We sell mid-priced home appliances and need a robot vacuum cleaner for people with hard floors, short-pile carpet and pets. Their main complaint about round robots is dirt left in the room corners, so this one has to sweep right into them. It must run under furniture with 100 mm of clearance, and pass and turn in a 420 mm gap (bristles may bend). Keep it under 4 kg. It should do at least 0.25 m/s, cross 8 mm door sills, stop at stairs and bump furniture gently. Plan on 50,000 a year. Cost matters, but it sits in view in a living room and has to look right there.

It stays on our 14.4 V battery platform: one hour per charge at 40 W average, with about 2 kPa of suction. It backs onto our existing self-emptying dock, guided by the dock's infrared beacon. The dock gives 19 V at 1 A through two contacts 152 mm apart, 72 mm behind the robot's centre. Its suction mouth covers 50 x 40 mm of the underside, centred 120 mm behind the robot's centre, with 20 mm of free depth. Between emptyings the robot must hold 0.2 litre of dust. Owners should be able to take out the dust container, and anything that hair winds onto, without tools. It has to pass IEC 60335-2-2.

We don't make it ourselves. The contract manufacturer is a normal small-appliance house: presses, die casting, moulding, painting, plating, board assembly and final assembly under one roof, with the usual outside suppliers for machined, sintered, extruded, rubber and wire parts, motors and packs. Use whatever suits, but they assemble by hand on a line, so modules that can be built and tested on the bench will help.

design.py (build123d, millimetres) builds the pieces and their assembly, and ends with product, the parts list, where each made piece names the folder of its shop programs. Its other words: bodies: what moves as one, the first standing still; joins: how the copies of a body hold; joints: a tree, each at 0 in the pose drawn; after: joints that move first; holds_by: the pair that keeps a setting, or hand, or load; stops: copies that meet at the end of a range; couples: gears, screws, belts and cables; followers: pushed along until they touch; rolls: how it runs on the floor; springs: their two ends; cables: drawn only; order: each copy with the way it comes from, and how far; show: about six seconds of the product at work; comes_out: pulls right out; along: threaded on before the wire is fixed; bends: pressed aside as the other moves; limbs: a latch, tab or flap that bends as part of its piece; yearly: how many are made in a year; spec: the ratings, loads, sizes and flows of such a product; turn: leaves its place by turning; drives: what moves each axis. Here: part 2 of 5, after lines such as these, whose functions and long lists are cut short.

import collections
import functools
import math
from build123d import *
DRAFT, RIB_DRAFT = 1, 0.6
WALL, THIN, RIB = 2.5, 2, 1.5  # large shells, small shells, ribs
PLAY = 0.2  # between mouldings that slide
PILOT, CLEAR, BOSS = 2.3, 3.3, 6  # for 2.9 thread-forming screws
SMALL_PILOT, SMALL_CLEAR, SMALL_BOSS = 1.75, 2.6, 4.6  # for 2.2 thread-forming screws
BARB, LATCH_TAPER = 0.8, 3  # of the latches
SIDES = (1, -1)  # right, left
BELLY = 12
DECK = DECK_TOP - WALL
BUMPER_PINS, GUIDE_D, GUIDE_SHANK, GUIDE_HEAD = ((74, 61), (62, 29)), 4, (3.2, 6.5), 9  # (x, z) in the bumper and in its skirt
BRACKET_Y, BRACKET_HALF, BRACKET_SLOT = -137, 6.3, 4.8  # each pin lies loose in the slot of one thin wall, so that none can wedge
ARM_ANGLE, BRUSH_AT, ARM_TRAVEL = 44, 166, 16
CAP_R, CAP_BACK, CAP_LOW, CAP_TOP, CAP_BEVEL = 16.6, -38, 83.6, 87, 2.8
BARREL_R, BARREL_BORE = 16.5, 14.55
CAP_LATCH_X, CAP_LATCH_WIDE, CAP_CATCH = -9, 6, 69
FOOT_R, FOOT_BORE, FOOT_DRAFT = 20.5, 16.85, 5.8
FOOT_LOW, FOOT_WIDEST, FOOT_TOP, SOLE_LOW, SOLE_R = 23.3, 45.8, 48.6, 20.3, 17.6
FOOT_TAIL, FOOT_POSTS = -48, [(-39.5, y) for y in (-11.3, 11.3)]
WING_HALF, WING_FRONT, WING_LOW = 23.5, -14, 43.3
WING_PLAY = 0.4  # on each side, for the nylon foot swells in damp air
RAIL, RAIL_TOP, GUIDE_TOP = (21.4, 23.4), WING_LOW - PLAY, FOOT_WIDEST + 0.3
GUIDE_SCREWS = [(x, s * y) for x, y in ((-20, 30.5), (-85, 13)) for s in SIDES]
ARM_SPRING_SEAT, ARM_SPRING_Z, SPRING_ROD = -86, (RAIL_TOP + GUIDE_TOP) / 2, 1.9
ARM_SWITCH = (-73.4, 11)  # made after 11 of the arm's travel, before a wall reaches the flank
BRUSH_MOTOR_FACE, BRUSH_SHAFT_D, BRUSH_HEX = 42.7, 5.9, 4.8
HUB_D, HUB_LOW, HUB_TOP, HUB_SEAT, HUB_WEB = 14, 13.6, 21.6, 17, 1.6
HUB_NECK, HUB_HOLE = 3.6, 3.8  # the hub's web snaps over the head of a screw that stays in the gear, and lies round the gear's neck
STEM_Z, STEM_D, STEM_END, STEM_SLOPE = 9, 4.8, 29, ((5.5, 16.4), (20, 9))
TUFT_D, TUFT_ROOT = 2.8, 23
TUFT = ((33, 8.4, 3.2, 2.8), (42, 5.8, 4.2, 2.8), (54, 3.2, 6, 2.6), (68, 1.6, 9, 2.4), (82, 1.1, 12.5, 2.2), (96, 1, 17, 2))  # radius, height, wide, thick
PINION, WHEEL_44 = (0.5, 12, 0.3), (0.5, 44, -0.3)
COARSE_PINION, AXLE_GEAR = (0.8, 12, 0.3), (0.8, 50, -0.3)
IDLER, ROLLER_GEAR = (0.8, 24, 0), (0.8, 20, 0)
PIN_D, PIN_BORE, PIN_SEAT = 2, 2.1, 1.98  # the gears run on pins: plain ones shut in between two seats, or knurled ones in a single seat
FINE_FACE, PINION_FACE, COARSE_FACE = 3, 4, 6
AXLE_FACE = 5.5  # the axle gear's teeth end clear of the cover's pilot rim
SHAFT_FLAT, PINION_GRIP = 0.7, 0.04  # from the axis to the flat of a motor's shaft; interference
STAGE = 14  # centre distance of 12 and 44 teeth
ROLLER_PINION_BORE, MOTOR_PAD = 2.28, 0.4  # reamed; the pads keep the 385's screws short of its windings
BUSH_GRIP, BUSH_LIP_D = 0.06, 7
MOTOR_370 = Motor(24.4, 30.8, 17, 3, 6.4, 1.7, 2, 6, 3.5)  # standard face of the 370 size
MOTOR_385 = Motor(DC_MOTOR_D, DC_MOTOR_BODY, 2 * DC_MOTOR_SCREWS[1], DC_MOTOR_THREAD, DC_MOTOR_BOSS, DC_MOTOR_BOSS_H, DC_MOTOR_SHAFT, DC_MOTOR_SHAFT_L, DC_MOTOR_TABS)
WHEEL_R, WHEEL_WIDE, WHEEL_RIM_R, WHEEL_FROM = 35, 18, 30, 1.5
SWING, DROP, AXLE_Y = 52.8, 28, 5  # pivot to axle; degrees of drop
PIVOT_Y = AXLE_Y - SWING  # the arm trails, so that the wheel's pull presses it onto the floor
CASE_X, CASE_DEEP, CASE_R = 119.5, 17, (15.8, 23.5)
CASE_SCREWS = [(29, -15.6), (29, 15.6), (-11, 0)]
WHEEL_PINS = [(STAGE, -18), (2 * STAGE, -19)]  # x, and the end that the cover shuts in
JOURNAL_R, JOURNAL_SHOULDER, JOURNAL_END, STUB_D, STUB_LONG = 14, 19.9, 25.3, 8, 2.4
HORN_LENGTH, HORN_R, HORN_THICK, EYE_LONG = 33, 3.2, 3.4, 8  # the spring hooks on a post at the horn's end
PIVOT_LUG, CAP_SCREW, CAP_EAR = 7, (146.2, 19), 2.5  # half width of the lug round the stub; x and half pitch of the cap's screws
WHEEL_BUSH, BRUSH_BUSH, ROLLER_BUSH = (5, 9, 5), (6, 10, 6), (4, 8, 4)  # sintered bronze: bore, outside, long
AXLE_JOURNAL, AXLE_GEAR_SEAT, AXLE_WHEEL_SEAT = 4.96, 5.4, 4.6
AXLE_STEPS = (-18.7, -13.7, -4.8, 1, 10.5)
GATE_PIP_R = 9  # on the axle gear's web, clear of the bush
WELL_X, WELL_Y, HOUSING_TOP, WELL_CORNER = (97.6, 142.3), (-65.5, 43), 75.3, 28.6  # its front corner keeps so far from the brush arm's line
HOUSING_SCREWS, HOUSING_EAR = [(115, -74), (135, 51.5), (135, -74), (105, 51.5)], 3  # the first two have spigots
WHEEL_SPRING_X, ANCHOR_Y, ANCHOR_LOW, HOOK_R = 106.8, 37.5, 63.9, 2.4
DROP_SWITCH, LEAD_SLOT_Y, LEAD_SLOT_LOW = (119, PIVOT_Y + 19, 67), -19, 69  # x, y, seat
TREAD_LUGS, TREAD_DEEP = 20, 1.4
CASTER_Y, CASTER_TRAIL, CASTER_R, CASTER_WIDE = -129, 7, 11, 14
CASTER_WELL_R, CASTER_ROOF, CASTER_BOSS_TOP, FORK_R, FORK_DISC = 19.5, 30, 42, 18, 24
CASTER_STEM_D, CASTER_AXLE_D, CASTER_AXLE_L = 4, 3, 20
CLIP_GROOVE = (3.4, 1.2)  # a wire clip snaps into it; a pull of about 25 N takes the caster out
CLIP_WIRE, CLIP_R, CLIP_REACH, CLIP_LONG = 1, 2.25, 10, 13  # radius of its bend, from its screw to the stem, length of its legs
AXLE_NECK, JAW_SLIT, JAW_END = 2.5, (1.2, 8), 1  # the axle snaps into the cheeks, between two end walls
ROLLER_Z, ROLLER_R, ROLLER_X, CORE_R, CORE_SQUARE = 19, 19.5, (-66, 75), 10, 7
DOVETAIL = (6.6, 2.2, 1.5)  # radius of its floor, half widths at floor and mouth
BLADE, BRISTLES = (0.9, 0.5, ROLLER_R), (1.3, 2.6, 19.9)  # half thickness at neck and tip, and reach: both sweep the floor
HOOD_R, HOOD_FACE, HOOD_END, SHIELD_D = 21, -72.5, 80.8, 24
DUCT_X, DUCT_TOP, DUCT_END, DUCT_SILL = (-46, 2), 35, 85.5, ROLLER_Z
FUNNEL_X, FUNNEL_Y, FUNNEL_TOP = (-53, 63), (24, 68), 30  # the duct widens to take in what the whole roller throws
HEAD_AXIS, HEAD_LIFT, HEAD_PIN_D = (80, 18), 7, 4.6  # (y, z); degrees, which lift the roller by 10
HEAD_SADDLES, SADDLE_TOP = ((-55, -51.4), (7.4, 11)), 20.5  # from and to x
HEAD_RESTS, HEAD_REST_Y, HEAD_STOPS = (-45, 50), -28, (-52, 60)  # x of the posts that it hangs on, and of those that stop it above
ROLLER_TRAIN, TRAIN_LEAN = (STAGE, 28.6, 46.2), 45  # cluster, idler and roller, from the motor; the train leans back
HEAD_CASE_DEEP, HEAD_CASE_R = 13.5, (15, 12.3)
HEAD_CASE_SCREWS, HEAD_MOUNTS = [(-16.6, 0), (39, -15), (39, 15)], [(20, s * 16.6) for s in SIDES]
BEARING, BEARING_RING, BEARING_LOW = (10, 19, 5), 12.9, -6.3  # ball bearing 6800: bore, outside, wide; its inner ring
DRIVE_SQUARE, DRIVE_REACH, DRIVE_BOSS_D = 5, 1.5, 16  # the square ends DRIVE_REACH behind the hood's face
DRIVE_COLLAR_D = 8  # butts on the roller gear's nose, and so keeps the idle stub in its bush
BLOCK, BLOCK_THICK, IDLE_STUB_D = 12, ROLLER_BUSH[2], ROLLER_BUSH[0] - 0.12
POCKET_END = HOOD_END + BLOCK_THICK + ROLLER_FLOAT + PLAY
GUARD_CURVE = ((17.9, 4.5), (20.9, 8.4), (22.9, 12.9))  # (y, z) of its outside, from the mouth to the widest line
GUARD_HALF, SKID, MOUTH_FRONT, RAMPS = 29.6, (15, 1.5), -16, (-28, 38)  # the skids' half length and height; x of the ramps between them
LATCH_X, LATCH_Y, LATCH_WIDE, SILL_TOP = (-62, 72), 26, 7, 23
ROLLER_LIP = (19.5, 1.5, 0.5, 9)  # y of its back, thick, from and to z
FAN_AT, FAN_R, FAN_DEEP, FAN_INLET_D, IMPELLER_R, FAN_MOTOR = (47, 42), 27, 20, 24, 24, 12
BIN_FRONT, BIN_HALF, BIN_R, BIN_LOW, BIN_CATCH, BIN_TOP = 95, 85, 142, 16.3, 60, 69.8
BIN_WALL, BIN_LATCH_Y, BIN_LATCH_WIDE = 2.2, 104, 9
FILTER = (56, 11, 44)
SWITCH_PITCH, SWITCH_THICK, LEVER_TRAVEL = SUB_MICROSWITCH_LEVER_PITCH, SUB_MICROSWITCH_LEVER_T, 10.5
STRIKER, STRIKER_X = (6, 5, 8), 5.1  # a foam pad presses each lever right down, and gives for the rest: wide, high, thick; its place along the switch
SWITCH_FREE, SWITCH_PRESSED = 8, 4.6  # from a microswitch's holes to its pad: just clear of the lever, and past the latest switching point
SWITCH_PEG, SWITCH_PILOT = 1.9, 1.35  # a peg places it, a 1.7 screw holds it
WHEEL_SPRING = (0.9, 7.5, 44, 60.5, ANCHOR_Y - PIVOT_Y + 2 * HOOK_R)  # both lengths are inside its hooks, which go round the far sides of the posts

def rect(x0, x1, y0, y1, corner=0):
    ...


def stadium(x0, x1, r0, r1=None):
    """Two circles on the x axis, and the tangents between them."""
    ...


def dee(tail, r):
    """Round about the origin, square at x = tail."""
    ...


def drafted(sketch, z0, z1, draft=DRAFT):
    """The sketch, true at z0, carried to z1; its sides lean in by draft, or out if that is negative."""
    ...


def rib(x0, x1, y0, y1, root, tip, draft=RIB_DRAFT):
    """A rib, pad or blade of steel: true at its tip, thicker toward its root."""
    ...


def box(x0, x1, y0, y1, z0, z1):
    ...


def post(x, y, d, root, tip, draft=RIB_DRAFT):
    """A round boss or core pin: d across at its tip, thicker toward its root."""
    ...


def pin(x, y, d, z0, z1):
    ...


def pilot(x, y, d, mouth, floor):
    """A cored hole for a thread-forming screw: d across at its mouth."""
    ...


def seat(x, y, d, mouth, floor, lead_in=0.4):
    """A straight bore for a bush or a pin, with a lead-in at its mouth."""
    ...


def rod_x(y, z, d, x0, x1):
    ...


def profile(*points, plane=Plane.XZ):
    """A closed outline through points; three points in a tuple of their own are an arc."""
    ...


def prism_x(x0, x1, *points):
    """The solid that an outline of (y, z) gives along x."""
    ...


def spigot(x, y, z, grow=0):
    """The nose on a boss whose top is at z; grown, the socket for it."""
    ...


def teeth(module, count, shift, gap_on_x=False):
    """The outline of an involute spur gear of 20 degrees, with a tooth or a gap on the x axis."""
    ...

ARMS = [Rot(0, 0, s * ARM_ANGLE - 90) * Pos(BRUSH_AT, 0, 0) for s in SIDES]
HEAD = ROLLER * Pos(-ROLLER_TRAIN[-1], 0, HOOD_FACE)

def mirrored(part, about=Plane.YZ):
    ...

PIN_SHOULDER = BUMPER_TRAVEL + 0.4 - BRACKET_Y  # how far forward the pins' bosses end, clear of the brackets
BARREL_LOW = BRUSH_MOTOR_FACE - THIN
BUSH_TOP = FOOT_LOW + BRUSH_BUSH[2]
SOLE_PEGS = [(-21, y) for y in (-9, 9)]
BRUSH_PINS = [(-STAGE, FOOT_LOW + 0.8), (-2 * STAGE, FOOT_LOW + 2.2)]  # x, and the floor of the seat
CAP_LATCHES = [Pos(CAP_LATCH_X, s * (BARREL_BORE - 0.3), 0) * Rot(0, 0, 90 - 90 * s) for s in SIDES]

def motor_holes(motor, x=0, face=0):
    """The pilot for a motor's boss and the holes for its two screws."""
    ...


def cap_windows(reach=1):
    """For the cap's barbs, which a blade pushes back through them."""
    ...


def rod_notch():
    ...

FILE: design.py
def make_arm_foot():
    floor, bosses = FOOT_LOW + THIN, [(-STAGE, 5, BUSH_TOP - 0.3), (-2 * STAGE, 4.6, BUSH_TOP + 3.2)]
    with BuildPart() as foot:
        add(drafted(dee(FOOT_TAIL, FOOT_R), FOOT_WIDEST, FOOT_LOW, FOOT_DRAFT))
        add(drafted(dee(FOOT_TAIL, FOOT_R), FOOT_WIDEST, FOOT_TOP, 45))
        add(box(FOOT_TAIL, WING_FRONT, -WING_HALF, WING_HALF, WING_LOW, FOOT_WIDEST))  # wings that slide on the rails
        add(rod_notch(), mode=Mode.SUBTRACT)
        add(drafted(dee(FOOT_TAIL + 3.7, FOOT_BORE), FOOT_TOP, floor), mode=Mode.SUBTRACT)
        add(post(0, 0, BRUSH_BUSH[1] + 3.6, floor, BUSH_TOP - 0.2, 2))
        add([post(x, 0, d, floor, top, 2) for x, d, top in bosses])
        add([post(x, y, SMALL_BOSS, floor, BARREL_LOW) for x, y in FOOT_POSTS])
        add([rib(13.5, FOOT_BORE + 0.3, -0.8, 0.8, floor, BARREL_LOW), *[rib(-6, -4.4, s * 13.5, s * (FOOT_BORE + 0.3), floor, BARREL_LOW) for s in SIDES]])
        add(seat(0, 0, BRUSH_BUSH[1] - BUSH_GRIP, BUSH_TOP - 0.2, FOOT_LOW, 0.9), mode=Mode.SUBTRACT)
        add([seat(x, 0, PIN_SEAT, top, end) for (x, end), (_, d, top) in zip(BRUSH_PINS, bosses)], mode=Mode.SUBTRACT)
        add([pilot(x, y, SMALL_PILOT, BARREL_LOW, floor + 5) for x, y in FOOT_POSTS], mode=Mode.SUBTRACT)
        add([pin(x, y, 2.7, FOOT_LOW, floor) for x, y in SOLE_PEGS], mode=Mode.SUBTRACT)
    return foot.part


def make_arm_sole():
    with BuildPart() as sole:
        add(drafted(dee(FOOT_TAIL + 2.8, SOLE_R), SOLE_LOW + 2, SOLE_LOW, 14))
        add(drafted(dee(FOOT_TAIL + 4, SOLE_R - 1.2), SOLE_LOW + 2, FOOT_LOW))
        add(drafted(dee(FOOT_TAIL + 5.6, SOLE_R - 2.8), FOOT_LOW, SOLE_LOW + 1.7), mode=Mode.SUBTRACT)
        add([post(x, y, 2.5, SOLE_LOW + 1, FOOT_LOW + 1.6) for x, y in SOLE_PEGS])
        add(pin(0, 0, 9.8, SOLE_LOW, FOOT_LOW), mode=Mode.SUBTRACT)
    return sole.part


def make_arm_barrel():
    with BuildPart() as barrel:
        add(drafted(stadium(-STAGE, 0, BARREL_R), BARREL_LOW, CAP_LOW, RIB_DRAFT))
        add(drafted(rect(FOOT_TAIL + 4.1, -STAGE - 2, 0.1 - BARREL_R, BARREL_R - 0.1), BARREL_LOW, BRUSH_MOTOR_FACE))  # lid of the gear case
        add(drafted(stadium(-STAGE, 0, BARREL_BORE), CAP_LOW, BRUSH_MOTOR_FACE, RIB_DRAFT), mode=Mode.SUBTRACT)
        add(post(-2 * STAGE, 0, 4.6, BARREL_LOW, BARREL_LOW - 0.8))
        add(seat(-2 * STAGE, 0, PIN_D + 0.06, BARREL_LOW - 0.8, BARREL_LOW + 1), mode=Mode.SUBTRACT)
        add(motor_holes(MOTOR_370, -STAGE, BRUSH_MOTOR_FACE), mode=Mode.SUBTRACT)
        add([pin(x, y, SMALL_CLEAR, BARREL_LOW, BRUSH_MOTOR_FACE) for x, y in FOOT_POSTS], mode=Mode.SUBTRACT)
        add(cap_windows(), mode=Mode.SUBTRACT)
        add(rib(-STAGE - BARREL_R - 1, -STAGE - BARREL_BORE + 1.5, -2, 2, CAP_LOW, DECK - 4, DRAFT), mode=Mode.SUBTRACT)  # for the motor's leads
    return barrel.part


def make_arm_cap():
    roof, spigot = CAP_TOP - 1.8, CAP_LOW - 5
    with BuildPart() as cap:
        add(drafted(stadium(CAP_BACK, 0, CAP_R), CAP_LOW, CAP_TOP - CAP_BEVEL))
        add(drafted(stadium(CAP_BACK, 0, CAP_R - 0.01), CAP_TOP - CAP_BEVEL, CAP_TOP, 45))
        add(drafted(stadium(CAP_BACK, 0, BARREL_BORE - 0.3), CAP_LOW, roof, 30), mode=Mode.SUBTRACT)
        add(drafted(stadium(-STAGE, 0, BARREL_BORE - 0.1), roof + 0.1, spigot, RIB_DRAFT))  # sets it in the barrel
        add(drafted(stadium(-STAGE, 0, BARREL_BORE - 1.3), spigot, roof), mode=Mode.SUBTRACT)
        with Locations(*CAP_LATCHES):
            add(latch(roof + 0.1, CAP_CATCH - 0.1, 1.1, CAP_LATCH_WIDE))
    return cap.part


def hexagon(across):
    with BuildSketch() as sketch:
        RegularPolygon(across / 2, 6, major_radius=False)
    return sketch.sketch


def make_brush_hub():
    r, (root, knee) = HUB_D / 2, STEM_SLOPE
    with BuildPart() as hub:
        neck = [(r - 0.2, SOLE_LOW - 1.5), (4.5, SOLE_LOW - 1.5), (4.4, HUB_TOP), (HUB_HOLE / 2, HUB_TOP)]
        revolve(profile((2.5, HUB_LOW), (r - 2.5, HUB_LOW), (r, HUB_LOW + 2), *neck, (HUB_HOLE / 2, HUB_SEAT - HUB_WEB), (2.4, HUB_SEAT - HUB_WEB)), Axis.Z)
        side = profile(*[(x, z + 1.5) for x, z in (root, knee)], (knee[0] + 2, STEM_Z + 1.5), (knee[0] + 2, STEM_Z - 1.5), *[(x, z - 1.5) for x, z in (knee, root)])
        with BuildSketch(mode=Mode.PRIVATE) as paddle:  # shields the tuft's root
            with Locations(Location((STEM_END - 3, -1), -14)):
                Ellipse(7, 4.2)
        with PolarLocations(0, 3):
            add(Solid.extrude(Pos(0, -1.9, 0) * side.face(), (0, 3.8, 0)))
            add(rod_x(0, STEM_Z, STEM_D, knee[0] + 0.5, STEM_END))
            add(drafted(paddle.sketch, STEM_Z, STEM_Z + 2.6, 0))
            add(rod_x(0, STEM_Z, TUFT_D, TUFT_ROOT, STEM_END + 8), mode=Mode.SUBTRACT)
        add(drafted(hexagon(BRUSH_HEX + 0.04), HUB_TOP, HUB_SEAT, RIB_DRAFT), mode=Mode.SUBTRACT)
    return hub.part


def make_bristle_tuft():
    strands = 7
    with BuildPart() as tuft:
        rows = [(STEM_END + 0.5, STEM_Z, TUFT_D - 0.2, TUFT_D - 0.2), *TUFT]
        sections = []
        for x, z, wide, thick in rows:
            ring = [(math.pi * k / (2 * strands), 1 - 0.3 * (k % 2)) for k in range(4 * strands)]
            sections.append(Face(Wire.make_polygon([(x, wide / 2 * math.cos(a), z + thick / 2 * ridge * math.sin(a)) for a, ridge in ring])))
        loft(sections)
        add(rod_x(0, STEM_Z, TUFT_D, TUFT_ROOT, STEM_END + 1))
    return tuft.part


ARM_SWITCH_SCREW = (ARM_SWITCH[0], ARM_SWITCH[1] + SWITCH_PITCH / 2)


def make_arm_guide():
    """Holds the arm's wings on the rails, stops it at both ends, and seats its spring and its switch."""
    low, top, edge, back = RAIL_TOP, GUIDE_TOP, WING_HALF + 2.7, FOOT_TAIL - ARM_TRAVEL
    half = [(WING_FRONT + 4, edge), (back - 3, edge), (ARM_SPRING_SEAT - 2.5, 17), (ARM_SPRING_SEAT - 5, 7)]
    with BuildPart() as guide:
        add(drafted(profile(*half, *[(x, -y) for x, y in half[::-1]], plane=Plane.XY), low, top, 0))
        add([shape for x, y in GUIDE_SCREWS[:2] for shape in (pin(x, y, 8, low, top), box(x - 4, x + 4, 0, y, low, top))])
        add([box(back, WING_FRONT, -WING_HALF - WING_PLAY, WING_HALF + WING_PLAY, low, top), box(back, 0, -RAIL[0], RAIL[0], low, top)], mode=Mode.SUBTRACT)
        add(box(ARM_SPRING_SEAT, back + 1, -3.7, 3.7, low, top), mode=Mode.SUBTRACT)
        add(box(ARM_SPRING_SEAT - 1, FOOT_TAIL + 1, -SPRING_ROD, SPRING_ROD, low, top))  # runs through the whole spring
        add([box(back - 3, WING_FRONT + 4, s * RAIL[0], s * (edge - 0.6), top, top + THIN) for s in SIDES])
        add([pin(ARM_SWITCH[0], ARM_SWITCH[1] - SWITCH_PITCH / 2, SWITCH_PEG, low - 3, low), post(*ARM_SWITCH_SCREW, 4, top, low + 6)])
        add(pilot(*ARM_SWITCH_SCREW, SWITCH_PILOT, low, low + 5), mode=Mode.SUBTRACT)
        add([pin(x, y, CLEAR, low, top) for x, y in GUIDE_SCREWS], mode=Mode.SUBTRACT)
        add([spigot(x, y, low, PLAY) for x, y in GUIDE_SCREWS[::3]], mode=Mode.SUBTRACT)
    return guide.part


# ---------------------------------------------------------------- gears


def make_motor_pinion():
    with BuildPart() as pinion:
        extrude(teeth(*PINION), PINION_FACE, dir=(0, 0, 1))
        add(pin(0, 0, MOTOR_370.shaft - PINION_GRIP, 0, PINION_FACE) - box(SHAFT_FLAT, 2, -2, 2, 0, PINION_FACE), mode=Mode.SUBTRACT)
        add(post(0, 0, 1.5, PINION_FACE, PINION_FACE - 0.6, 45), mode=Mode.SUBTRACT)  # lead-in
    return pinion.part


def make_roller_pinion():
    with BuildPart() as pinion:
        extrude(teeth(*PINION), PINION_FACE, dir=(0, 0, 1))
        add([pin(0, 0, ROLLER_PINION_BORE, 0, PINION_FACE), post(0, 0, ROLLER_PINION_BORE, PINION_FACE, PINION_FACE - 0.3, 45)], mode=Mode.SUBTRACT)
    return pinion.part


def cluster(small, face):
    """A pinion from z = 0 up, under a wheel of 44 teeth."""
    with BuildPart() as gear:
        extrude(teeth(*small), face, dir=(0, 0, 1))
        extrude(Pos(0, 0, face) * teeth(*WHEEL_44, gap_on_x=True), FINE_FACE, dir=(0, 0, 1))
        add(pin(0, 0, PIN_BORE, 0, face + FINE_FACE), mode=Mode.SUBTRACT)
    return gear.part


def make_fine_cluster():
    return cluster(PINION, PINION_FACE)


def make_coarse_cluster():
    return cluster(COARSE_PINION, COARSE_FACE + 1)


def ring_groove(inner_d, outer_d, mouth, floor):
    return post(0, 0, outer_d, mouth, floor, DRAFT) - post(0, 0, inner_d, floor, mouth, DRAFT)


def make_brush_gear():
    low = BUSH_TOP + PLAY
    with BuildPart() as gear:
        extrude(Pos(0, 0, low) * teeth(*WHEEL_44, gap_on_x=True), FINE_FACE, dir=(0, 0, 1))
        add(pin(0, 0, BRUSH_SHAFT_D, HUB_TOP + 0.1, low))
        add(drafted(hexagon(BRUSH_HEX), HUB_TOP + 0.1, HUB_SEAT, RIB_DRAFT))
        add(post(0, 0, HUB_NECK, HUB_SEAT, HUB_SEAT - HUB_WEB))  # seats the screw's head clear of the hub's web
        add([pilot(0, 0, SMALL_PILOT, HUB_SEAT, HUB_SEAT + 7), pin(0, 0, 2.4, HUB_SEAT - HUB_WEB, HUB_SEAT)], mode=Mode.SUBTRACT)
        add(post(0, 0, 2.4, low + FINE_FACE, HUB_SEAT + 8.5), mode=Mode.SUBTRACT)
    return gear.part


def make_axle_gear():
    top = AXLE_STEPS[1] + 3.7
    with BuildPart() as gear:
        extrude(Pos(0, 0, top) * teeth(*AXLE_GEAR, gap_on_x=True), AXLE_FACE, dir=(0, 0, -1))
        add(post(0, 0, 32, top - AXLE_FACE, top - THIN, DRAFT), mode=Mode.SUBTRACT)
        add([post(0, 0, 9.6, top - 1, AXLE_STEPS[1] - 0.1), post(0, 0, 9.6, top - 1, AXLE_STEPS[2] + 0.1)])
        add(post(GATE_PIP_R, 0, 2.4, top - 1, AXLE_STEPS[2] + 0.1, 2))
        add(pin(0, 0, AXLE_GEAR_SEAT - 0.08, top - AXLE_FACE, 0), mode=Mode.SUBTRACT)
    return gear.part


def make_idler_gear():
    with BuildPart() as gear:
        extrude(teeth(*IDLER, gap_on_x=True), COARSE_FACE, dir=(0, 0, 1))
        add(ring_groove(5.6, 13.4, COARSE_FACE, THIN), mode=Mode.SUBTRACT)
        add(pin(0, 0, PIN_BORE, 0, COARSE_FACE), mode=Mode.SUBTRACT)
    return gear.part


def make_roller_gear():
    low, bore, seat_end = 0.7 - HEAD_CASE_DEEP, BEARING[0], BEARING_LOW + BEARING[2]
    with BuildPart() as gear:
        extrude(Pos(0, 0, low) * teeth(*ROLLER_GEAR), COARSE_FACE, dir=(0, 0, 1))
        add([pin(0, 0, bore + 1.8, low + 1, BEARING_LOW), pin(0, 0, bore + 0.06, BEARING_LOW, seat_end), post(0, 0, bore - 0.3, seat_end, THIN - PLAY, 3)])  # shoulder, the bearing's seat, lead-in
        add(ring_groove(6, 10, low, low + 3.5), mode=Mode.SUBTRACT)
        add(pin(0, 0, IDLE_STUB_D, 0.2 - HEAD_CASE_DEEP - ROLLER_BUSH[2], low + 1))
        socket = rect(*[s * (DRIVE_SQUARE / 2 + 0.12) for s in SIDES * 2])
        add([drafted(socket, THIN - 0.8, THIN, -30), drafted(socket, THIN - 0.8, low + 5, RIB_DRAFT), post(0, 0, 2.6, low + 6, low + 1)], mode=Mode.SUBTRACT)
    return gear.part


# ---------------------------------------------------------------- wheel module


def make_wheel_gear_case():
    mouth, outline = -CASE_DEEP, lambda by: stadium(0, SWING, CASE_R[0] - by, CASE_R[1] - by)
    sleeve, bosses = MOTOR_370.can + 0.4, [(STAGE, -2.8), (2 * STAGE, -6.3)]
    with BuildPart() as case:
        add(drafted(outline(0), mouth, 0))
        add(drafted(outline(THIN), mouth, -THIN), mode=Mode.SUBTRACT)
        add([post(0, 0, 2 * JOURNAL_R + 2, 0, JOURNAL_SHOULDER, DRAFT), pin(0, 0, 2 * JOURNAL_R, 0, JOURNAL_END)])
        add(post(0, 0, sleeve, JOURNAL_END, 0, 0.9), mode=Mode.SUBTRACT)
        add([post(SWING, 0, WHEEL_BUSH[1] + 4, -1, z) for z in (1.1, 0.5 - WHEEL_BUSH[2])])
        add([post(x, 0, 4.4, -1, top) for x, top in bosses])
        add([post(x, y, SMALL_BOSS + 0.4, -1, mouth) for x, y in CASE_SCREWS])
        add([rib(x - 2, x + 2, y, 1.23 * y, -1, mouth) for x, y in CASE_SCREWS[:2]] + [rib(-CASE_R[0] + 1.2, CASE_SCREWS[2][0], -2, 2, -1, mouth)])  # tie the bosses to the wall
        add([seat(SWING, 0, WHEEL_BUSH[1] - BUSH_GRIP, 0.5 - WHEEL_BUSH[2], 0.5), pin(SWING, 0, BUSH_LIP_D, 0, 2)], mode=Mode.SUBTRACT)  # a lip keeps the bush in
        add([seat(x, 0, PIN_SEAT, top, floor, 0.3) for (x, top), floor in zip(bosses, (0, -0.9))], mode=Mode.SUBTRACT)
        add([pilot(x, y, SMALL_PILOT, mouth, -THIN - 0.5) for x, y in CASE_SCREWS], mode=Mode.SUBTRACT)
        add(motor_holes(MOTOR_370), mode=Mode.SUBTRACT)
    return case.part


@functools.cache
def make_right_gear_cover():
    face, back = -CASE_DEEP, -CASE_DEEP - THIN
    wall, bosses = WELL_X[0] - CASE_X, [(STAGE, -10.2), (2 * STAGE, face + 0.3)]
    x, y = DROP_SWITCH[1] - PIVOT_Y - SWITCH_PRESSED - STRIKER[2], DROP_SWITCH[2] - SWITCH_THICK / 2 - WHEEL_R  # the paddle's face, with the wheel right down
    paddle = rib(x - WALL, x, y - STRIKER[1] / 2, y + STRIKER[1] / 2, face, DROP_SWITCH[0] - STRIKER_X + STRIKER[0] / 2 - CASE_X)
    web = drafted(stadium(0, math.hypot(x - WALL / 2, y), 7, HORN_R + 0.2), face, back).rotate(Axis.Z, math.degrees(math.atan2(y, x - WALL / 2)))
    with BuildPart() as cover:
        add([drafted(stadium(0, SWING, *CASE_R), face, face - 0.6), drafted(stadium(0, SWING, *[r - 0.01 for r in CASE_R]), face - 0.6, back, 45)])
        add(drafted(stadium(0, HORN_LENGTH, 7.2, HORN_R), face, face - HORN_THICK).rotate(Axis.Z, 90))  # horn for the spring and the stop
        add(post(0, HORN_LENGTH, SMALL_BOSS, face, face + EYE_LONG))
        add(post(0, HORN_LENGTH, 1.6, face + EYE_LONG, face + 1.5), mode=Mode.SUBTRACT)
        add([shape.rotate(Axis.Z, DROP) for shape in (web, paddle)])  # carries the pad that makes the drop switch
        add([post(0, 0, STUB_D + 3, back, wall + 0.3), pin(0, 0, STUB_D, wall - STUB_LONG + 0.5, back), post(0, 0, STUB_D - 1, wall - STUB_LONG + 0.5, wall - STUB_LONG, 45)])
        add(post(0, 0, STUB_D - 3.6, face, wall - 0.6), mode=Mode.SUBTRACT)
        add([post(SWING, 0, WHEEL_BUSH[1] + 3.6, face - 1, z) for z in (back + WHEEL_BUSH[2], back - 0.9)])
        add([*[post(x, 0, 4.4, face, top) for x, top in bosses], *[post(x, 0, 4.6, back, back - 1.3) for x, _ in bosses]])
        for x, r in zip((0, SWING), CASE_R):  # pilot rims that set the cover in the case
            away = box(x - 30, x - 2, 4, 30, face, 0) if x == 0 else box(x + 2, x + 30, -30, 30, face, 0)
            rim = (pin(x, 0, 2 * (r - THIN) - 0.14, face, face + 0.8) - pin(x, 0, 2 * (r - THIN) - 2.6, face, 0)) & away
            add([rim, rim.mirror(Plane.XZ)] if x == 0 else rim)
        add([seat(SWING, 0, WHEEL_BUSH[1] - BUSH_GRIP, back + WHEEL_BUSH[2], back), pin(SWING, 0, BUSH_LIP_D, back - 1, face)], mode=Mode.SUBTRACT)
        add([seat(x, 0, PIN_D + 0.06, top, end - 0.2) for (x, top), (_, end) in zip(bosses, WHEEL_PINS)], mode=Mode.SUBTRACT)
        add([pin(x, y, SMALL_CLEAR, back, face + 1) for x, y in CASE_SCREWS], mode=Mode.SUBTRACT)
    return cover.part


def make_left_gear_cover():
    return mirrored(make_right_gear_cover(), Plane.XZ)


def axle_outline():
    a, b, c, d, e = AXLE_STEPS
    j, g, w = AXLE_JOURNAL / 2, AXLE_GEAR_SEAT / 2, AXLE_WHEEL_SEAT / 2
    return [(0, a), (j - 0.4, a), (j, a + 0.4), (j, b), (g, b + 0.4), (g, c - 0.4), (j, c), (j, d), (w, d + 0.4), (w, e - 0.5), (w - 0.4, e), (0, e)]


def make_wheel_axle():
    with BuildPart() as axle:
        revolve(profile(*axle_outline()), Axis.Z)
    return axle.part


def rim_outline():
    """The wheel's rim, with the ridge that keeps the tyre on."""
    a, middle, b = WHEEL_FROM, WHEEL_FROM + WHEEL_WIDE / 2, WHEEL_FROM + WHEEL_WIDE
    r = WHEEL_RIM_R
    return [(r - 0.2, a), (r, middle - 1.4), (r + 0.9, middle - 0.5), (r + 0.9, middle + 0.5), (r, middle + 1.4), (r - 0.2, b)]


def make_wheel_hub():
    a, b, seat = WHEEL_FROM, WHEEL_FROM + WHEEL_WIDE, AXLE_STEPS[3] + 0.4
    bore, r = AXLE_WHEEL_SEAT / 2 - 0.04, WHEEL_RIM_R
    with BuildPart() as wheel:
        web = AXLE_STEPS[4] + 0.5
        outside = [(r - 2.2, b), (r - 2.4, web + THIN), (0, web + THIN), (0, web), (bore, web), (bore, seat), (4.4, seat), (4.6, web), (r - 2.4, web), (r - 2.2, a)]
        revolve(profile(*rim_outline(), *outside), Axis.Z)
        with PolarLocations(0, 6):
            add(rib(4, r - 1.5, -0.6, 0.6, web + 0.5, a + 3))
    return wheel.part


def make_tyre():
    a, middle, b = WHEEL_FROM, WHEEL_FROM + WHEEL_WIDE / 2, WHEEL_FROM + WHEEL_WIDE
    with BuildPart() as tyre:
        revolve(profile(*rim_outline(), (WHEEL_R - 1, b), (WHEEL_R - 0.1, b - 1), (WHEEL_R, middle), (WHEEL_R - 0.1, a + 1), (WHEEL_R - 1, a)), Axis.Z)
        for end, start in ((a, 0), (b, 180 / TREAD_LUGS)):  # two staggered rows of grooves
            with PolarLocations(0, TREAD_LUGS, start):
                add(rib(WHEEL_R - TREAD_DEEP, WHEEL_R + 1, -1.7, 1.7, end, middle + math.copysign(0.6, end - middle), DRAFT), mode=Mode.SUBTRACT)
    return tyre.part


def well(by):
    """The plan of the right wheel well, by outside its inner faces."""
    with BuildSketch() as plan:
        add(rect(WELL_X[0] - by, WELL_X[1] + by, WELL_Y[0] - by, WELL_Y[1] + by, 3 + by))
        add(ARMS[0] * rect(-100, 0, 0, WELL_CORNER - min(by, THIN)), mode=Mode.SUBTRACT)
    return plan.sketch


def stub_bore(reach=1):
    """The right gear case swings in this bore, and in the saddle across from it."""
    return rod_x(PIVOT_Y, WHEEL_R, STUB_D + 0.3, WELL_X[0] - WALL - reach, WELL_X[0] + 1)


def saddle(wall=0):
    return rod_x(PIVOT_Y, WHEEL_R, 2 * (JOURNAL_R + wall) + 0.3, WELL_X[1] - 6, WELL_X[1] + 6)


def pivot_lug(by=0):
    """Closes the bore round the stub, below the housing's foot."""
    return rib(WELL_X[0] - WALL + 0.08 - 9 * by, WELL_X[0] - 0.08 + 9 * by, PIVOT_Y - PIVOT_LUG - by, PIVOT_Y + PIVOT_LUG + by, WHEEL_R, WHEEL_R - PIVOT_LUG - by)


def lead_slot():
    """Lets the drop switch's leads out over the wall."""
    return rib(WELL_X[1] - 2, WELL_X[1] + 5, LEAD_SLOT_Y - 2, LEAD_SLOT_Y + 2, HOUSING_TOP + 1, LEAD_SLOT_LOW, 3)


def spring_window():
    """The spring is hooked on through it, on the bench."""
    half = WHEEL_SPRING[1] / 2 + PLAY
    return drafted(rect(WHEEL_SPRING_X - half, WHEEL_SPRING_X + half, PIVOT_Y - 5, ANCHOR_Y - HOOK_R - PLAY), HOUSING_TOP - WALL, HOUSING_TOP, -DRAFT)


def switch_posts(x, y, tip, root, seat):
    """A microswitch stands on two posts: a peg on the side of its lever's tip, and a screw on the other."""
    peg, screw, way = x + tip * SWITCH_PITCH / 2, x - tip * SWITCH_PITCH / 2, math.copysign(1, seat - root)
    return [post(peg, y, 3.6, root, seat), pin(peg, y, SWITCH_PEG, seat, seat + 3 * way), post(screw, y, 4, root, seat)]


@functools.cache
def make_right_wheel_housing():
    low, roof, beside = WHEEL_R, HOUSING_TOP - WALL, WHEEL_SPRING[1] / 2 + PLAY
    horn_stop = PIVOT_Y + HORN_LENGTH * math.sin(math.radians(DROP)) + HORN_R
    x, y, z = DROP_SWITCH
    cap_screws = [(CAP_SCREW[0], PIVOT_Y + s * CAP_SCREW[1]) for s in SIDES]
    with BuildPart() as housing:
        add(drafted(well(WALL), low, HOUSING_TOP, RIB_DRAFT))
        add([drafted(stadium(0, 7, 4), low, low + HOUSING_EAR).rotate(Axis.Z, 90 if sy < 0 else -90).moved(Pos(sx, sy, 0)) for sx, sy in HOUSING_SCREWS])
        add([shape for sx, sy in cap_screws for shape in (post(sx, sy, SMALL_BOSS + 0.4, low, low + 6.5), rib(WELL_X[1] + 0.5, sx, sy - 1.6, sy + 1.6, low, low + 6.5))])
        add(drafted(well(0), low, roof, RIB_DRAFT), mode=Mode.SUBTRACT)
        add(pivot_lug())
        add([stub_bore(), saddle()], mode=Mode.SUBTRACT)
        add(rib(WHEEL_SPRING_X + beside + 0.5, CASE_X - 1, AXLE_Y - 1, AXLE_Y + 1, roof, WHEEL_R + CASE_R[1] - 0.17))  # upper stop
        add(rib(WHEEL_SPRING_X + beside + 0.5, WHEEL_SPRING_X + beside + 2, LEAD_SLOT_Y, WELL_Y[1] + 0.5, roof, ANCHOR_LOW - 2))  # carries it to the back wall
        add(rib(WELL_X[0], CASE_X - CASE_DEEP, horn_stop, horn_stop + THIN, roof, ANCHOR_LOW - 2))  # lower stop
        add(post(WHEEL_SPRING_X, ANCHOR_Y, SMALL_BOSS, roof, ANCHOR_LOW))  # for the spring's hook
        add(rib(WHEEL_SPRING_X - 0.8, WHEEL_SPRING_X + 0.8, ANCHOR_Y, WELL_Y[1] + 0.5, roof, WHEEL_R + HORN_LENGTH + 1.5))
        add(switch_posts(x, y, -1, roof, z))
        add([pilot(WHEEL_SPRING_X, ANCHOR_Y, SMALL_PILOT, ANCHOR_LOW, roof - 1), pilot(x + SWITCH_PITCH / 2, y, SWITCH_PILOT, z, z + 5)], mode=Mode.SUBTRACT)
        add([pilot(sx, sy, SMALL_PILOT, low, low + 5) for sx, sy in cap_screws], mode=Mode.SUBTRACT)
        add([lead_slot(), spring_window()], mode=Mode.SUBTRACT)
        add([pin(sx, sy, CLEAR, low, low + HOUSING_EAR) for sx, sy in HOUSING_SCREWS], mode=Mode.SUBTRACT)
        add([spigot(sx, sy, low, 0.3) for sx, sy in HOUSING_SCREWS[:2]], mode=Mode.SUBTRACT)
    return housing.part


def make_pivot_cap():
    """Closes the saddle from below and takes the gear case's thrust. Its origin is on the pivot, in line with its screws."""
    inner, outer = CASE_X + JOURNAL_SHOULDER + 0.3 - CAP_SCREW[0], WELL_X[1] + WALL - CAP_SCREW[0]
    with BuildPart() as cap:
        add(rod_x(0, 0, 2 * (JOURNAL_R + THIN) + 0.3, inner, outer) & drafted(rect(inner, outer, -20, 20), 0, -20, RIB_DRAFT))
        for s in SIDES:
            add([box(outer - 3, outer, s * JOURNAL_R, s * (CAP_SCREW[1] + 2.8), -CAP_EAR, 0), pin(0, s * CAP_SCREW[1], 5.6, -CAP_EAR, 0)])
        add(rod_x(0, 0, 2 * JOURNAL_R + 0.3, inner - 1, outer + 1), mode=Mode.SUBTRACT)
        add([pin(0, s * CAP_SCREW[1], SMALL_CLEAR - 0.2, -CAP_EAR, 0) for s in SIDES], mode=Mode.SUBTRACT)
    return cap.part


def make_left_wheel_housing():
    return mirrored(make_right_wheel_housing())


# ---------------------------------------------------------------- caster

CHEEK = (CASTER_WIDE / 2 + 0.4, CASTER_AXLE_L / 2 + PLAY + JAW_END)


def axle_jaws():
    """The blind seat for the caster's axle, with the neck that it snaps through and the slit that lets it."""
    y, z, neck, (slit, long), end = CASTER_TRAIL, CASTER_R, AXLE_NECK / 2, JAW_SLIT, CASTER_AXLE_L / 2 + PLAY / 2
    half = [(neck + 1, z - 4.5), (neck, z - 1.6), (neck, z)]
    jaws = rod_x(y, z, CASTER_AXLE_D - 0.04, -15, 15) + prism_x(-15, 15, *[(y + a, b) for a, b in half], *[(y - a, b) for a, b in half[::-1]])
    return (jaws & rib(-end, end, 0, 2 * y, 0, z + CASTER_AXLE_D)) + rib(-15, 15, y - slit / 2, y + slit / 2, 0, z + long)

def make_caster_fork():
    top = FORK_DISC + 2.2
    with BuildPart() as fork:
        add([post(0, 0, 2 * FORK_R, FORK_DISC, top), post(0, 0, 9, top, CASTER_ROOF)])
        cheek = profile((-8, FORK_DISC), (CASTER_TRAIL - 3.8, CASTER_R - 2.8), (CASTER_TRAIL + 3.4, CASTER_R - 2.8), (CASTER_TRAIL + 4.2, FORK_DISC), plane=Plane.YZ)
        for s in SIDES:
            add(Solid.extrude(cheek.face().moved(Pos(-15, 0, 0)), (30, 0, 0)) & rib(s * CHEEK[0] + s * 0.2, s * CHEEK[1] - s * 0.2, -20, 20, FORK_DISC, CASTER_R - 4))
        skid = profile((0.5 - FORK_R, FORK_DISC), (0.7 - FORK_R, BELLY + 5), (-5.9, 5.5), (-4.9, 5.5), (CASTER_TRAIL - CASTER_R - 0.6, FORK_DISC), plane=Plane.YZ)
        add(Solid.extrude(skid.face().moved(Pos(-5, 0, 0)), (10, 0, 0)) & rib(-1, 1, -20, 0, FORK_DISC, 5))  # lifts the wheel onto a sill
        add(seat(0, 0, CASTER_STEM_D - 0.08, FORK_DISC, CASTER_ROOF), mode=Mode.SUBTRACT)
        add(axle_jaws(), mode=Mode.SUBTRACT)
    return fork.part


def make_caster_wheel():
    h, bore = CASTER_WIDE / 2, CASTER_AXLE_D / 2 + 0.1
    with BuildPart() as wheel:
        side = [(CASTER_R - 3.4, h), (CASTER_R - 3.6, 1), (3.5, 1), (3.3, h), (bore, h)]
        revolve(profile(((CASTER_R - 1.6, -h), (CASTER_R, 0), (CASTER_R - 1.6, h)), *side, *[(r, -z) for r, z in side[::-1]]), Axis.Z)
    return wheel.part


def caster_stem_outline(grooved=True):
    r, low, clip = CASTER_STEM_D / 2, FORK_DISC - 1.4, CASTER_BOSS_TOP
    floor, top = CLIP_GROOVE[0] / 2, clip + CLIP_GROOVE[1]
    groove = [(r, clip), (floor, clip), (floor, top), (r, top)]
    return [(0, low), (2.8, low), (3.2, low + 0.4), (3.2, FORK_DISC), (r, FORK_DISC), *groove * grooved, (r, clip + 2), (r - 0.7, clip + 3.6), (0, clip + 3.6)]


def make_caster_stem():
    with BuildPart() as stem:
        revolve(profile(*caster_stem_outline()), Axis.Z)
    return stem.part


def make_stem_clip():
    """A hairpin of spring wire, screwed down by its bend at the origin; its legs run toward -x."""
    with BuildPart() as clip:
        with BuildLine():
            Line((-CLIP_LONG, -CLIP_R), (0, -CLIP_R))
            ThreePointArc((0, -CLIP_R), (CLIP_R, 0), (0, CLIP_R))
            Line((0, CLIP_R), (-CLIP_LONG, CLIP_R))
        with BuildSketch(Plane((-CLIP_LONG, -CLIP_R, 0), z_dir=(1, 0, 0))):
            Circle(CLIP_WIRE / 2)
        sweep()
    return clip.part


def bumper_pin_outline():
    r, (shank, pressed), head, free = GUIDE_D / 2, GUIDE_SHANK, GUIDE_HEAD / 2, PIN_SHOULDER + BRACKET_Y + THIN
    tip = -free - pressed
    return [(0, tip), (shank / 2 - 0.4, tip), (shank / 2, tip + 0.6), (shank / 2, -free), (r, -free), (r, 0), (head, 0), (head, 1.1), (head - 0.4, 1.5), (0, 1.5)]


def make_bumper_pin():
    with BuildPart() as guide:
        revolve(profile(*bumper_pin_outline()), Axis.Z)
    return guide.part


# ---------------------------------------------------------------- roller head


def arch(r, x0, x1):
    """The hood's vault over the roller, open downward."""
    c, s = math.cos(math.radians(2)), math.sin(math.radians(2))
    return prism_x(x0, x1, (r / c, ROLLER_Z), ((r * c, ROLLER_Z + r * s), (0, ROLLER_Z + r), (-r * c, ROLLER_Z + r * s)), (-r / c, ROLLER_Z))


def duct_plan(by, start, end):
    (left, right), (wide_left, wide_right), (first, last) = DUCT_X, FUNNEL_X, FUNNEL_Y
    corners = [(wide_right + by, start), (wide_right + by, first + 0.6 * by), (right + by, last + 0.6 * by), (right + by, end)]
    return profile(*corners, (left - by, end), (left - by, last), (wide_left - by, first), (wide_left - by, start), plane=Plane.XY)


def duct(by, end):
    """The air's way from the vault to the bin, or by outside it."""
    under = prism_x(-100, 100, (0, 0), (100, 0), (100, DUCT_TOP + by), (FUNNEL_Y[1], DUCT_TOP + by), (HOOD_R - 3, FUNNEL_TOP + by), (0, FUNNEL_TOP + by))
    return drafted(duct_plan(by, 5, end), DUCT_TOP + by, DUCT_SILL, -RIB_DRAFT) & under


def duct_mouth():
    """The duct's end flares toward its floor."""
    return rib(*DUCT_X, DUCT_END - 0.6, DUCT_END + 0.4, DUCT_SILL, DUCT_TOP, 3)


def head_point(x, y):
    """A point of the roller's gear case, as (y, z) in the robot."""
    place = (HEAD * Pos(x, y, 0)).position
    return place.Y, place.Z


def mount_pilots(reach=1):
    return [rod_x(*head_point(*mount), SMALL_PILOT, HOOD_FACE - reach, HOOD_FACE + 5.2) for mount in HEAD_MOUNTS]


def make_roller_hood():
    (left, right), pocket, foot = DUCT_X, BLOCK / 2 + 0.1, ROLLER_Z
    (back_y, back_z), (top_y, top_z) = mounts = [head_point(*mount) for mount in HEAD_MOUNTS]
    with BuildPart() as hood:
        add(arch(HOOD_R + THIN, HOOD_FACE, 95) & drafted(rect(-90, HOOD_END + 2.4, -30, 30), foot, 60, RIB_DRAFT))
        plate = [(-12, foot), (back_y + 2.6, foot), (back_y + 2.4, back_z + 2.6), (top_y + 2.6, top_z + 2.6), (top_y - 2.6, top_z + 2.6), (-11.7, 36)]  # carries the gear case, and clears the motor
        add(prism_x(HOOD_FACE, HOOD_FACE + 4, *plate) & rib(-90, HOOD_FACE + 1.6, -50, 50, foot, 55))
        add([rib(HOOD_FACE + 1, HOOD_FACE + 6, y - 2.1, y + 2.1, root, z + 2.3) for (y, z), root in zip(mounts, (foot, foot + HOOD_R - 2))])
        add(duct(THIN, DUCT_END - 1))
        add(rib(left - 4, right + 4, DUCT_END - RIB - 0.15, DUCT_END - 0.15, foot, DUCT_TOP + 4))
        add(rib(HOOD_END, POCKET_END + 1.8, -pocket - THIN, pocket + THIN, foot, ROLLER_Z + pocket + THIN))
        for x in HEAD_RESTS:  # ears that it hangs by
            add([rib(x - 3, x + 3, HEAD_REST_Y - 2, -HOOD_R, foot, foot + THIN), rib(x - 0.7, x + 0.7, HEAD_REST_Y, 1 - HOOD_R, foot, foot + 6)])
        for x, s in [(x, s) for x in LATCH_X for s in SIDES]:  # loops for the guard's latches, which also place it along the roller
            add(rib(x - 5.6, x + 5.6, s * HOOD_R, s * (LATCH_Y + 2), foot, SILL_TOP))
            add(rib(x - LATCH_WIDE / 2, x + LATCH_WIDE / 2, s * (HOOD_R + THIN + 0.4), s * (LATCH_Y + 0.2), foot, SILL_TOP), mode=Mode.SUBTRACT)
        add(arch(HOOD_R, -90, 95) & drafted(rect(HOOD_FACE + THIN - 0.1, HOOD_END + 0.3, -30, 30), foot, 60, RIB_DRAFT), mode=Mode.SUBTRACT)
        add([duct(0, DUCT_END - 0.5), duct_mouth()], mode=Mode.SUBTRACT)
        add(rib(HOOD_END - 2, POCKET_END, -pocket, pocket, foot, ROLLER_Z + pocket), mode=Mode.SUBTRACT)
        add([rod_x(0, ROLLER_Z, DRIVE_BOSS_D + 0.3, HOOD_FACE - 1, HOOD_FACE + 3), *mount_pilots()], mode=Mode.SUBTRACT)
    return hood.part


def make_duct_floor():
    """Closes the duct from below, and carries the two pins on which the head floats."""
    (left, right), (y, z), low, (outer, inner) = DUCT_X, HEAD_AXIS, DUCT_SILL - THIN, zip(*[HEAD_SADDLES[0], HEAD_SADDLES[1][::-1]])
    with BuildPart() as floor:
        add(drafted(duct_plan(THIN + 0.2, HOOD_R + THIN + 0.2, DUCT_END - 1), low, DUCT_SILL, 0))
        add([box(inner[0] + 0.3, inner[1] - 0.3, y - 5, DUCT_END - 1, low, DUCT_SILL), box(left - 4, right + 4, DUCT_END - THIN, DUCT_END, low - 1.6, DUCT_SILL)])
        add([rod_x(y, z, HEAD_PIN_D, end, start) for end, start in zip(outer, (left - THIN - 0.5, right + THIN + 0.5))])
        for x0, x1 in ((left - 0.05, left + 1.2), (right - 1.2, right + 0.05)):  # place it in the hood for welding
            add(box(x0, x1, FUNNEL_Y[1] + 2, y, DUCT_SILL, DUCT_SILL + 1))
        add([box(x0, x1, HOOD_R + THIN + 0.2, FUNNEL_Y[0] + 1, DUCT_SILL, DUCT_SILL + 1) for x0, x1 in ((FUNNEL_X[0] + 0.3, FUNNEL_X[0] + 4), (FUNNEL_X[1] - 8, FUNNEL_X[1] - 3))])
    return floor.part


def head_outline(by=0):
    return stadium(0, ROLLER_TRAIN[-1], HEAD_CASE_R[0] - by, HEAD_CASE_R[1] - by)


def make_roller_gear_case():
    mouth, (first, second, last), (bore, outside, wide) = -HEAD_CASE_DEEP, ROLLER_TRAIN, BEARING
    with BuildPart() as case:
        add([drafted(head_outline(), mouth, 0), *[post(x, y, SMALL_BOSS + 0.8, mouth, 0, DRAFT) for x, y in HEAD_CASE_SCREWS], *[post(x, y, 7.4, mouth, 0, DRAFT) for x, y in HEAD_MOUNTS]])
        add(drafted(head_outline(1.7), mouth, -THIN), mode=Mode.SUBTRACT)
        add([post(last, 0, DRIVE_BOSS_D - 0.1, -1, THIN - PLAY), post(last, 0, outside + 3.6, -1, BEARING_LOW)])
        add([post(first, 0, 4.4, -1, -2.8), post(second, 0, 4.6, -1, -6.5), *[post(0, s * MOTOR_385.pitch / 2, 5.4, -1, -THIN - MOTOR_PAD) for s in SIDES]])
        add([seat(last, 0, outside - BUSH_GRIP, BEARING_LOW, BEARING_LOW + wide), post(last, 0, BEARING_RING + 1, BEARING_LOW, BEARING_LOW + wide + 0.4)], mode=Mode.SUBTRACT)
        add(pin(last, 0, bore + 0.5, BEARING_LOW, THIN), mode=Mode.SUBTRACT)  # a narrow gap keeps hair from the bearing
        add([seat(x, 0, PIN_SEAT, top, -0.8, 0.3) for x, top in ((first, -2.8), (second, -6.5))], mode=Mode.SUBTRACT)
        add([pilot(x, y, SMALL_PILOT, mouth, -THIN - 0.5) for x, y in HEAD_CASE_SCREWS], mode=Mode.SUBTRACT)
        add([hole for x, y in HEAD_MOUNTS for hole in (post(x, y, 4.5, mouth, -THIN), pin(x, y, SMALL_CLEAR - 0.2, -THIN, 0))], mode=Mode.SUBTRACT)
        add(motor_holes(MOTOR_385), mode=Mode.SUBTRACT)
    return case.part


def make_roller_gear_cover():
    face, back, (first, second, last) = -HEAD_CASE_DEEP, -HEAD_CASE_DEEP - THIN, ROLLER_TRAIN
    with BuildPart() as cover:
        add([drafted(head_outline(), face, back), *[post(x, y, SMALL_BOSS + 1.2, face, back, DRAFT) for x, y in HEAD_CASE_SCREWS]])
        add([post(first, 0, 4.4, face, face + 0.3), post(second, 0, 5, face, face + 0.5), *[post(x, 0, 5.4, back, back - 2.4) for x in (first, second)]])
        add(post(last, 0, ROLLER_BUSH[1] + 3.6, back, face - ROLLER_BUSH[2] - 1.7))
        for x, r, way in zip((0, last), HEAD_CASE_R, (-1, 1)):  # pilot rims that set the cover in the case
            add((pin(x, 0, 2 * r - 3.54, face, face + 0.6) - pin(x, 0, 2 * r - 6, face, 0)) & box(x + 2 * way, x + 30 * way, -30, 30, face, 0))
        add([seat(x, 0, PIN_D + 0.06, top, back - 1.5) for x, top in ((first, face + 0.3), (second, face + 0.5))], mode=Mode.SUBTRACT)
        add(seat(last, 0, ROLLER_BUSH[1] - BUSH_GRIP, face, face - ROLLER_BUSH[2]), mode=Mode.SUBTRACT)
        add(post(last, 0, 2.2, face - ROLLER_BUSH[2], face - ROLLER_BUSH[2] - 0.6, 20), mode=Mode.SUBTRACT)  # clears the gate's mark on the gear's stub
        add([pin(x, y, SMALL_CLEAR, back, face) for x, y in HEAD_CASE_SCREWS], mode=Mode.SUBTRACT)
    return cover.part


def core_section():
    """The roller's extruded section as corners: four dovetails round a square bore."""
    floor, wide, mouth = DOVETAIL
    first = math.degrees(math.asin(mouth / CORE_R))
    land = [(CORE_R * math.cos(math.radians(a)), CORE_R * math.sin(math.radians(a))) for a in [first + k * (90 - 2 * first) / 8 for k in range(9)]]
    turn = lambda p, k: tuple(Vector(*p).rotate(Axis.Z, 90 * k))[:2]
    outside = [turn(p, k) for k in range(4) for p in [(floor, -wide), (floor, wide), *land]]
    return outside, [turn((CORE_SQUARE / 2, CORE_SQUARE / 2), k) for k in range(4)]


def make_roller_core():
    outside, bore = core_section()
    floor, wide, mouth = DOVETAIL
    with BuildPart() as core:
        with BuildSketch(Plane.XY.offset(ROLLER_X[0])):
            Circle(CORE_R)
            Rectangle(CORE_SQUARE, CORE_SQUARE, mode=Mode.SUBTRACT)
            with PolarLocations(0, 4):
                Polygon((floor, -wide), (outside[2][0], -mouth), (CORE_R + 1, -mouth), (CORE_R + 1, mouth), outside[2], (floor, wide), align=None, mode=Mode.SUBTRACT)
        extrude(amount=ROLLER_X[1] - ROLLER_X[0])
    return core.part


def blade_section(neck, tip, reach):
    floor, wide, mouth = DOVETAIL
    half = [(floor + 0.05, wide - 0.08), (CORE_R - 0.1, mouth - 0.07), (CORE_R + 0.6, neck), (reach - tip * tip / 30, tip)]
    return [*[(x, -y) for x, y in half], *half[::-1]]


def blade(*size):
    with BuildPart() as strip:
        with BuildSketch(Plane.XY.offset(ROLLER_X[0])):
            Polygon(*blade_section(*size), align=None)
        extrude(amount=ROLLER_X[1] - ROLLER_X[0])
    return strip.part


def make_roller_blade():
    return blade(*BLADE)


def make_bristle_strip():
    return blade(*BRISTLES)


def roller_cap(end, cored=0):
    """A hair shield on a square plug, which points to -z; end stands on its outer face."""
    half = CORE_SQUARE / 2 + 0.03
    with BuildPart() as cap:
        add([post(0, 0, SHIELD_D, 0, THIN), box(-half, half, -half, half, -3, 0), drafted(rect(-half, half, -half, half), -3, -8), end])
        add(post(0, 0, 3.6, -8, cored), mode=Mode.SUBTRACT)
    return cap.part


def make_roller_drive_cap():
    half, tip = DRIVE_SQUARE / 2, ROLLER_X[0] - HOOD_FACE + DRIVE_REACH
    collar = post(0, 0, DRIVE_COLLAR_D, THIN, ROLLER_X[0] - HOOD_FACE - THIN - PLAY)
    return roller_cap(collar + rib(-half, half, -half, half, THIN, tip) - post(0, 0, 2, tip, THIN))


def make_roller_idle_cap():
    shoulder = HOOD_END - ROLLER_X[1] - 2 * PLAY
    collar = post(0, 0, 6.6, THIN, shoulder) - post(0, 0, 3, THIN, shoulder - THIN)
    return roller_cap(collar + pin(0, 0, IDLE_STUB_D, shoulder, shoulder + BLOCK_THICK), THIN)


def make_roller_bearing_block():
    half = BLOCK / 2
    with BuildPart() as block:
        add(drafted(rect(-half, half, -half, half, 1), 0, BLOCK_THICK, RIB_DRAFT))
        add(seat(0, 0, ROLLER_BUSH[1] - BUSH_GRIP, 0, BLOCK_THICK), mode=Mode.SUBTRACT)
    return block.part


def latch(root, catch, thick, wide, ramp=0):
    """A latch arm along z from root, its face on y = 0 and its barb toward +y; with a ramp, a pull lets it go."""
    way = math.copysign(1, catch - root)
    side = profile((-thick - 0.25, root), (0.1, root), (0, catch - ramp * way), (BARB, catch), (BARB - 0.02, catch + 0.5 * way), (-0.5, catch + 3 * way), (-thick, catch + 3 * way), plane=Plane.YZ)
    return Solid.extrude(side.face().moved(Pos(-wide, 0, 0)), (2 * wide, 0, 0)) & drafted(rect(-wide / 2, wide / 2, -5, 5), root, catch + 4 * way, LATCH_TAPER)


def latch_window(z0, z1, wide):
    """Lets the mould's steel through to a latch's barb."""
    return box(-wide / 2 - 0.7, wide / 2 + 0.7, 0.1, 1.6, z0, z1)


GUARD_LOW, GUARD_WAIST, GUARD_CATCH = GUARD_CURVE[0][1], GUARD_CURVE[-1][1], SILL_TOP + 0.6
GUARD_LATCHES = [Pos(x, s * LATCH_Y, 0) * Rot(0, 0, 90 - 90 * s) for x in LATCH_X for s in SIDES]
BIN_LATCHES = [Pos(s * (BIN_HALF + 1.1), BIN_LATCH_Y, 0) * Rot(0, 0, 90 * s) for s in SIDES]


def make_roller_guard():
    """The head's lower half: it brings the mouth down to the floor, and its skids lift the head onto carpet and sills."""
    left, right, waist, (lip_y, *_) = HOOD_FACE + 0.3, HOOD_END + 2.4, GUARD_WAIST, ROLLER_LIP
    wide, (flat, sole) = GUARD_CURVE[-1][0], SKID
    front = tuple((-y, z) for y, z in GUARD_CURVE[::-1])
    boat = [(-GUARD_HALF, waist), (0.1 - GUARD_HALF, waist - 1), (-flat, sole), (flat, sole), (GUARD_HALF - 0.1, waist - 1), (GUARD_HALF, waist)]
    ramp = [*boat[:2], (MOUTH_FRONT - 2, GUARD_LOW - 0.6), (MOUTH_FRONT - 0.6, GUARD_LOW - 0.6), (MOUTH_FRONT - 0.5, waist)]
    with BuildPart() as guard:
        ends = [drafted(rect(left, right, -40, 40), waist, z, RIB_DRAFT) for z in (0, ROLLER_Z)]
        add([prism_x(-90, 90, (0.1 - wide, ROLLER_Z), front, GUARD_CURVE, (wide - 0.1, ROLLER_Z)) & end for end in ends])
        add([prism_x(-90, 90, *boat) & drafted(rect(x0, x1, -40, 40), waist, 0, RIB_DRAFT) for x0, x1 in ((left, left + 2.1), (right - 2.1, right))])
        add([prism_x(-90, 90, *ramp) & rib(x - 0.7, x + 0.7, -40, 0, waist, 0) for x in RAMPS])
        add(rib(left + 1, right - 1, lip_y - 1, lip_y + RIB, waist, GUARD_LOW))  # backs the lip
        for x0, x1 in ((left + 1, LATCH_X[0] + 5.4), (LATCH_X[1] - 5.4, right - 1)):
            add([box(x0, x1, s * HOOD_R, s * (GUARD_HALF - 0.2), waist - 1.6, waist) & prism_x(-90, 90, *boat) for s in SIDES])
        inside = drafted(rect(left + THIN, right - THIN, -40, 40), ROLLER_Z, 0, RIB_DRAFT)
        add([rod_x(0, ROLLER_Z, 2 * HOOD_R, -90, 90) & inside, drafted(rect(-90, 90, MOUTH_FRONT, lip_y + 0.15), ROLLER_Z, GUARD_LOW, RIB_DRAFT) & inside], mode=Mode.SUBTRACT)
        add(rod_x(0, ROLLER_Z, DRIVE_BOSS_D + 0.3, left - 1, left + 3), mode=Mode.SUBTRACT)
        add(rib(right - 3, right + 1, -BLOCK / 2 - 0.1, BLOCK / 2 + 0.1, ROLLER_Z, waist), mode=Mode.SUBTRACT)
        add(box(right - 1, HOOD_END + BLOCK_THICK + 2.4, -5, 5, waist - THIN, waist))  # holds the bearing block up
        add(rib(HOOD_END + BLOCK_THICK + 0.4, HOOD_END + BLOCK_THICK + 2.2, -4.8, 4.8, waist, ROLLER_Z + 4))  # and the roller on its drive
        with Locations(*GUARD_LATCHES):
            add(latch_window(GUARD_LOW, waist, LATCH_WIDE), mode=Mode.SUBTRACT)
            add(latch(waist, GUARD_CATCH, 1.3, LATCH_WIDE, ramp=BARB))
    return guard.part


def make_roller_lip():
    with BuildPart() as lip:
        add(box(HOOD_FACE + 3, HOOD_END - 0.3, *ROLLER_LIP[2:], 0, ROLLER_LIP[1]))
    return lip.part


# ---------------------------------------------------------------- air path and bin

INLET = (DUCT_X[0], DUCT_X[1], DUCT_SILL, DUCT_TOP)
FILTER_WINDOW = (FAN_AT[0] - FILTER[0] / 2 + 3, FAN_AT[0] + FILTER[0] / 2 - 3, FAN_AT[1] - FILTER[2] / 2 + 4, FAN_AT[1] + FILTER[2] / 2 - 3)


def grown(window, by):
    x0, x1, y0, y1 = window
    return x0 - by, x1 + by, y0 - by, y1 + by
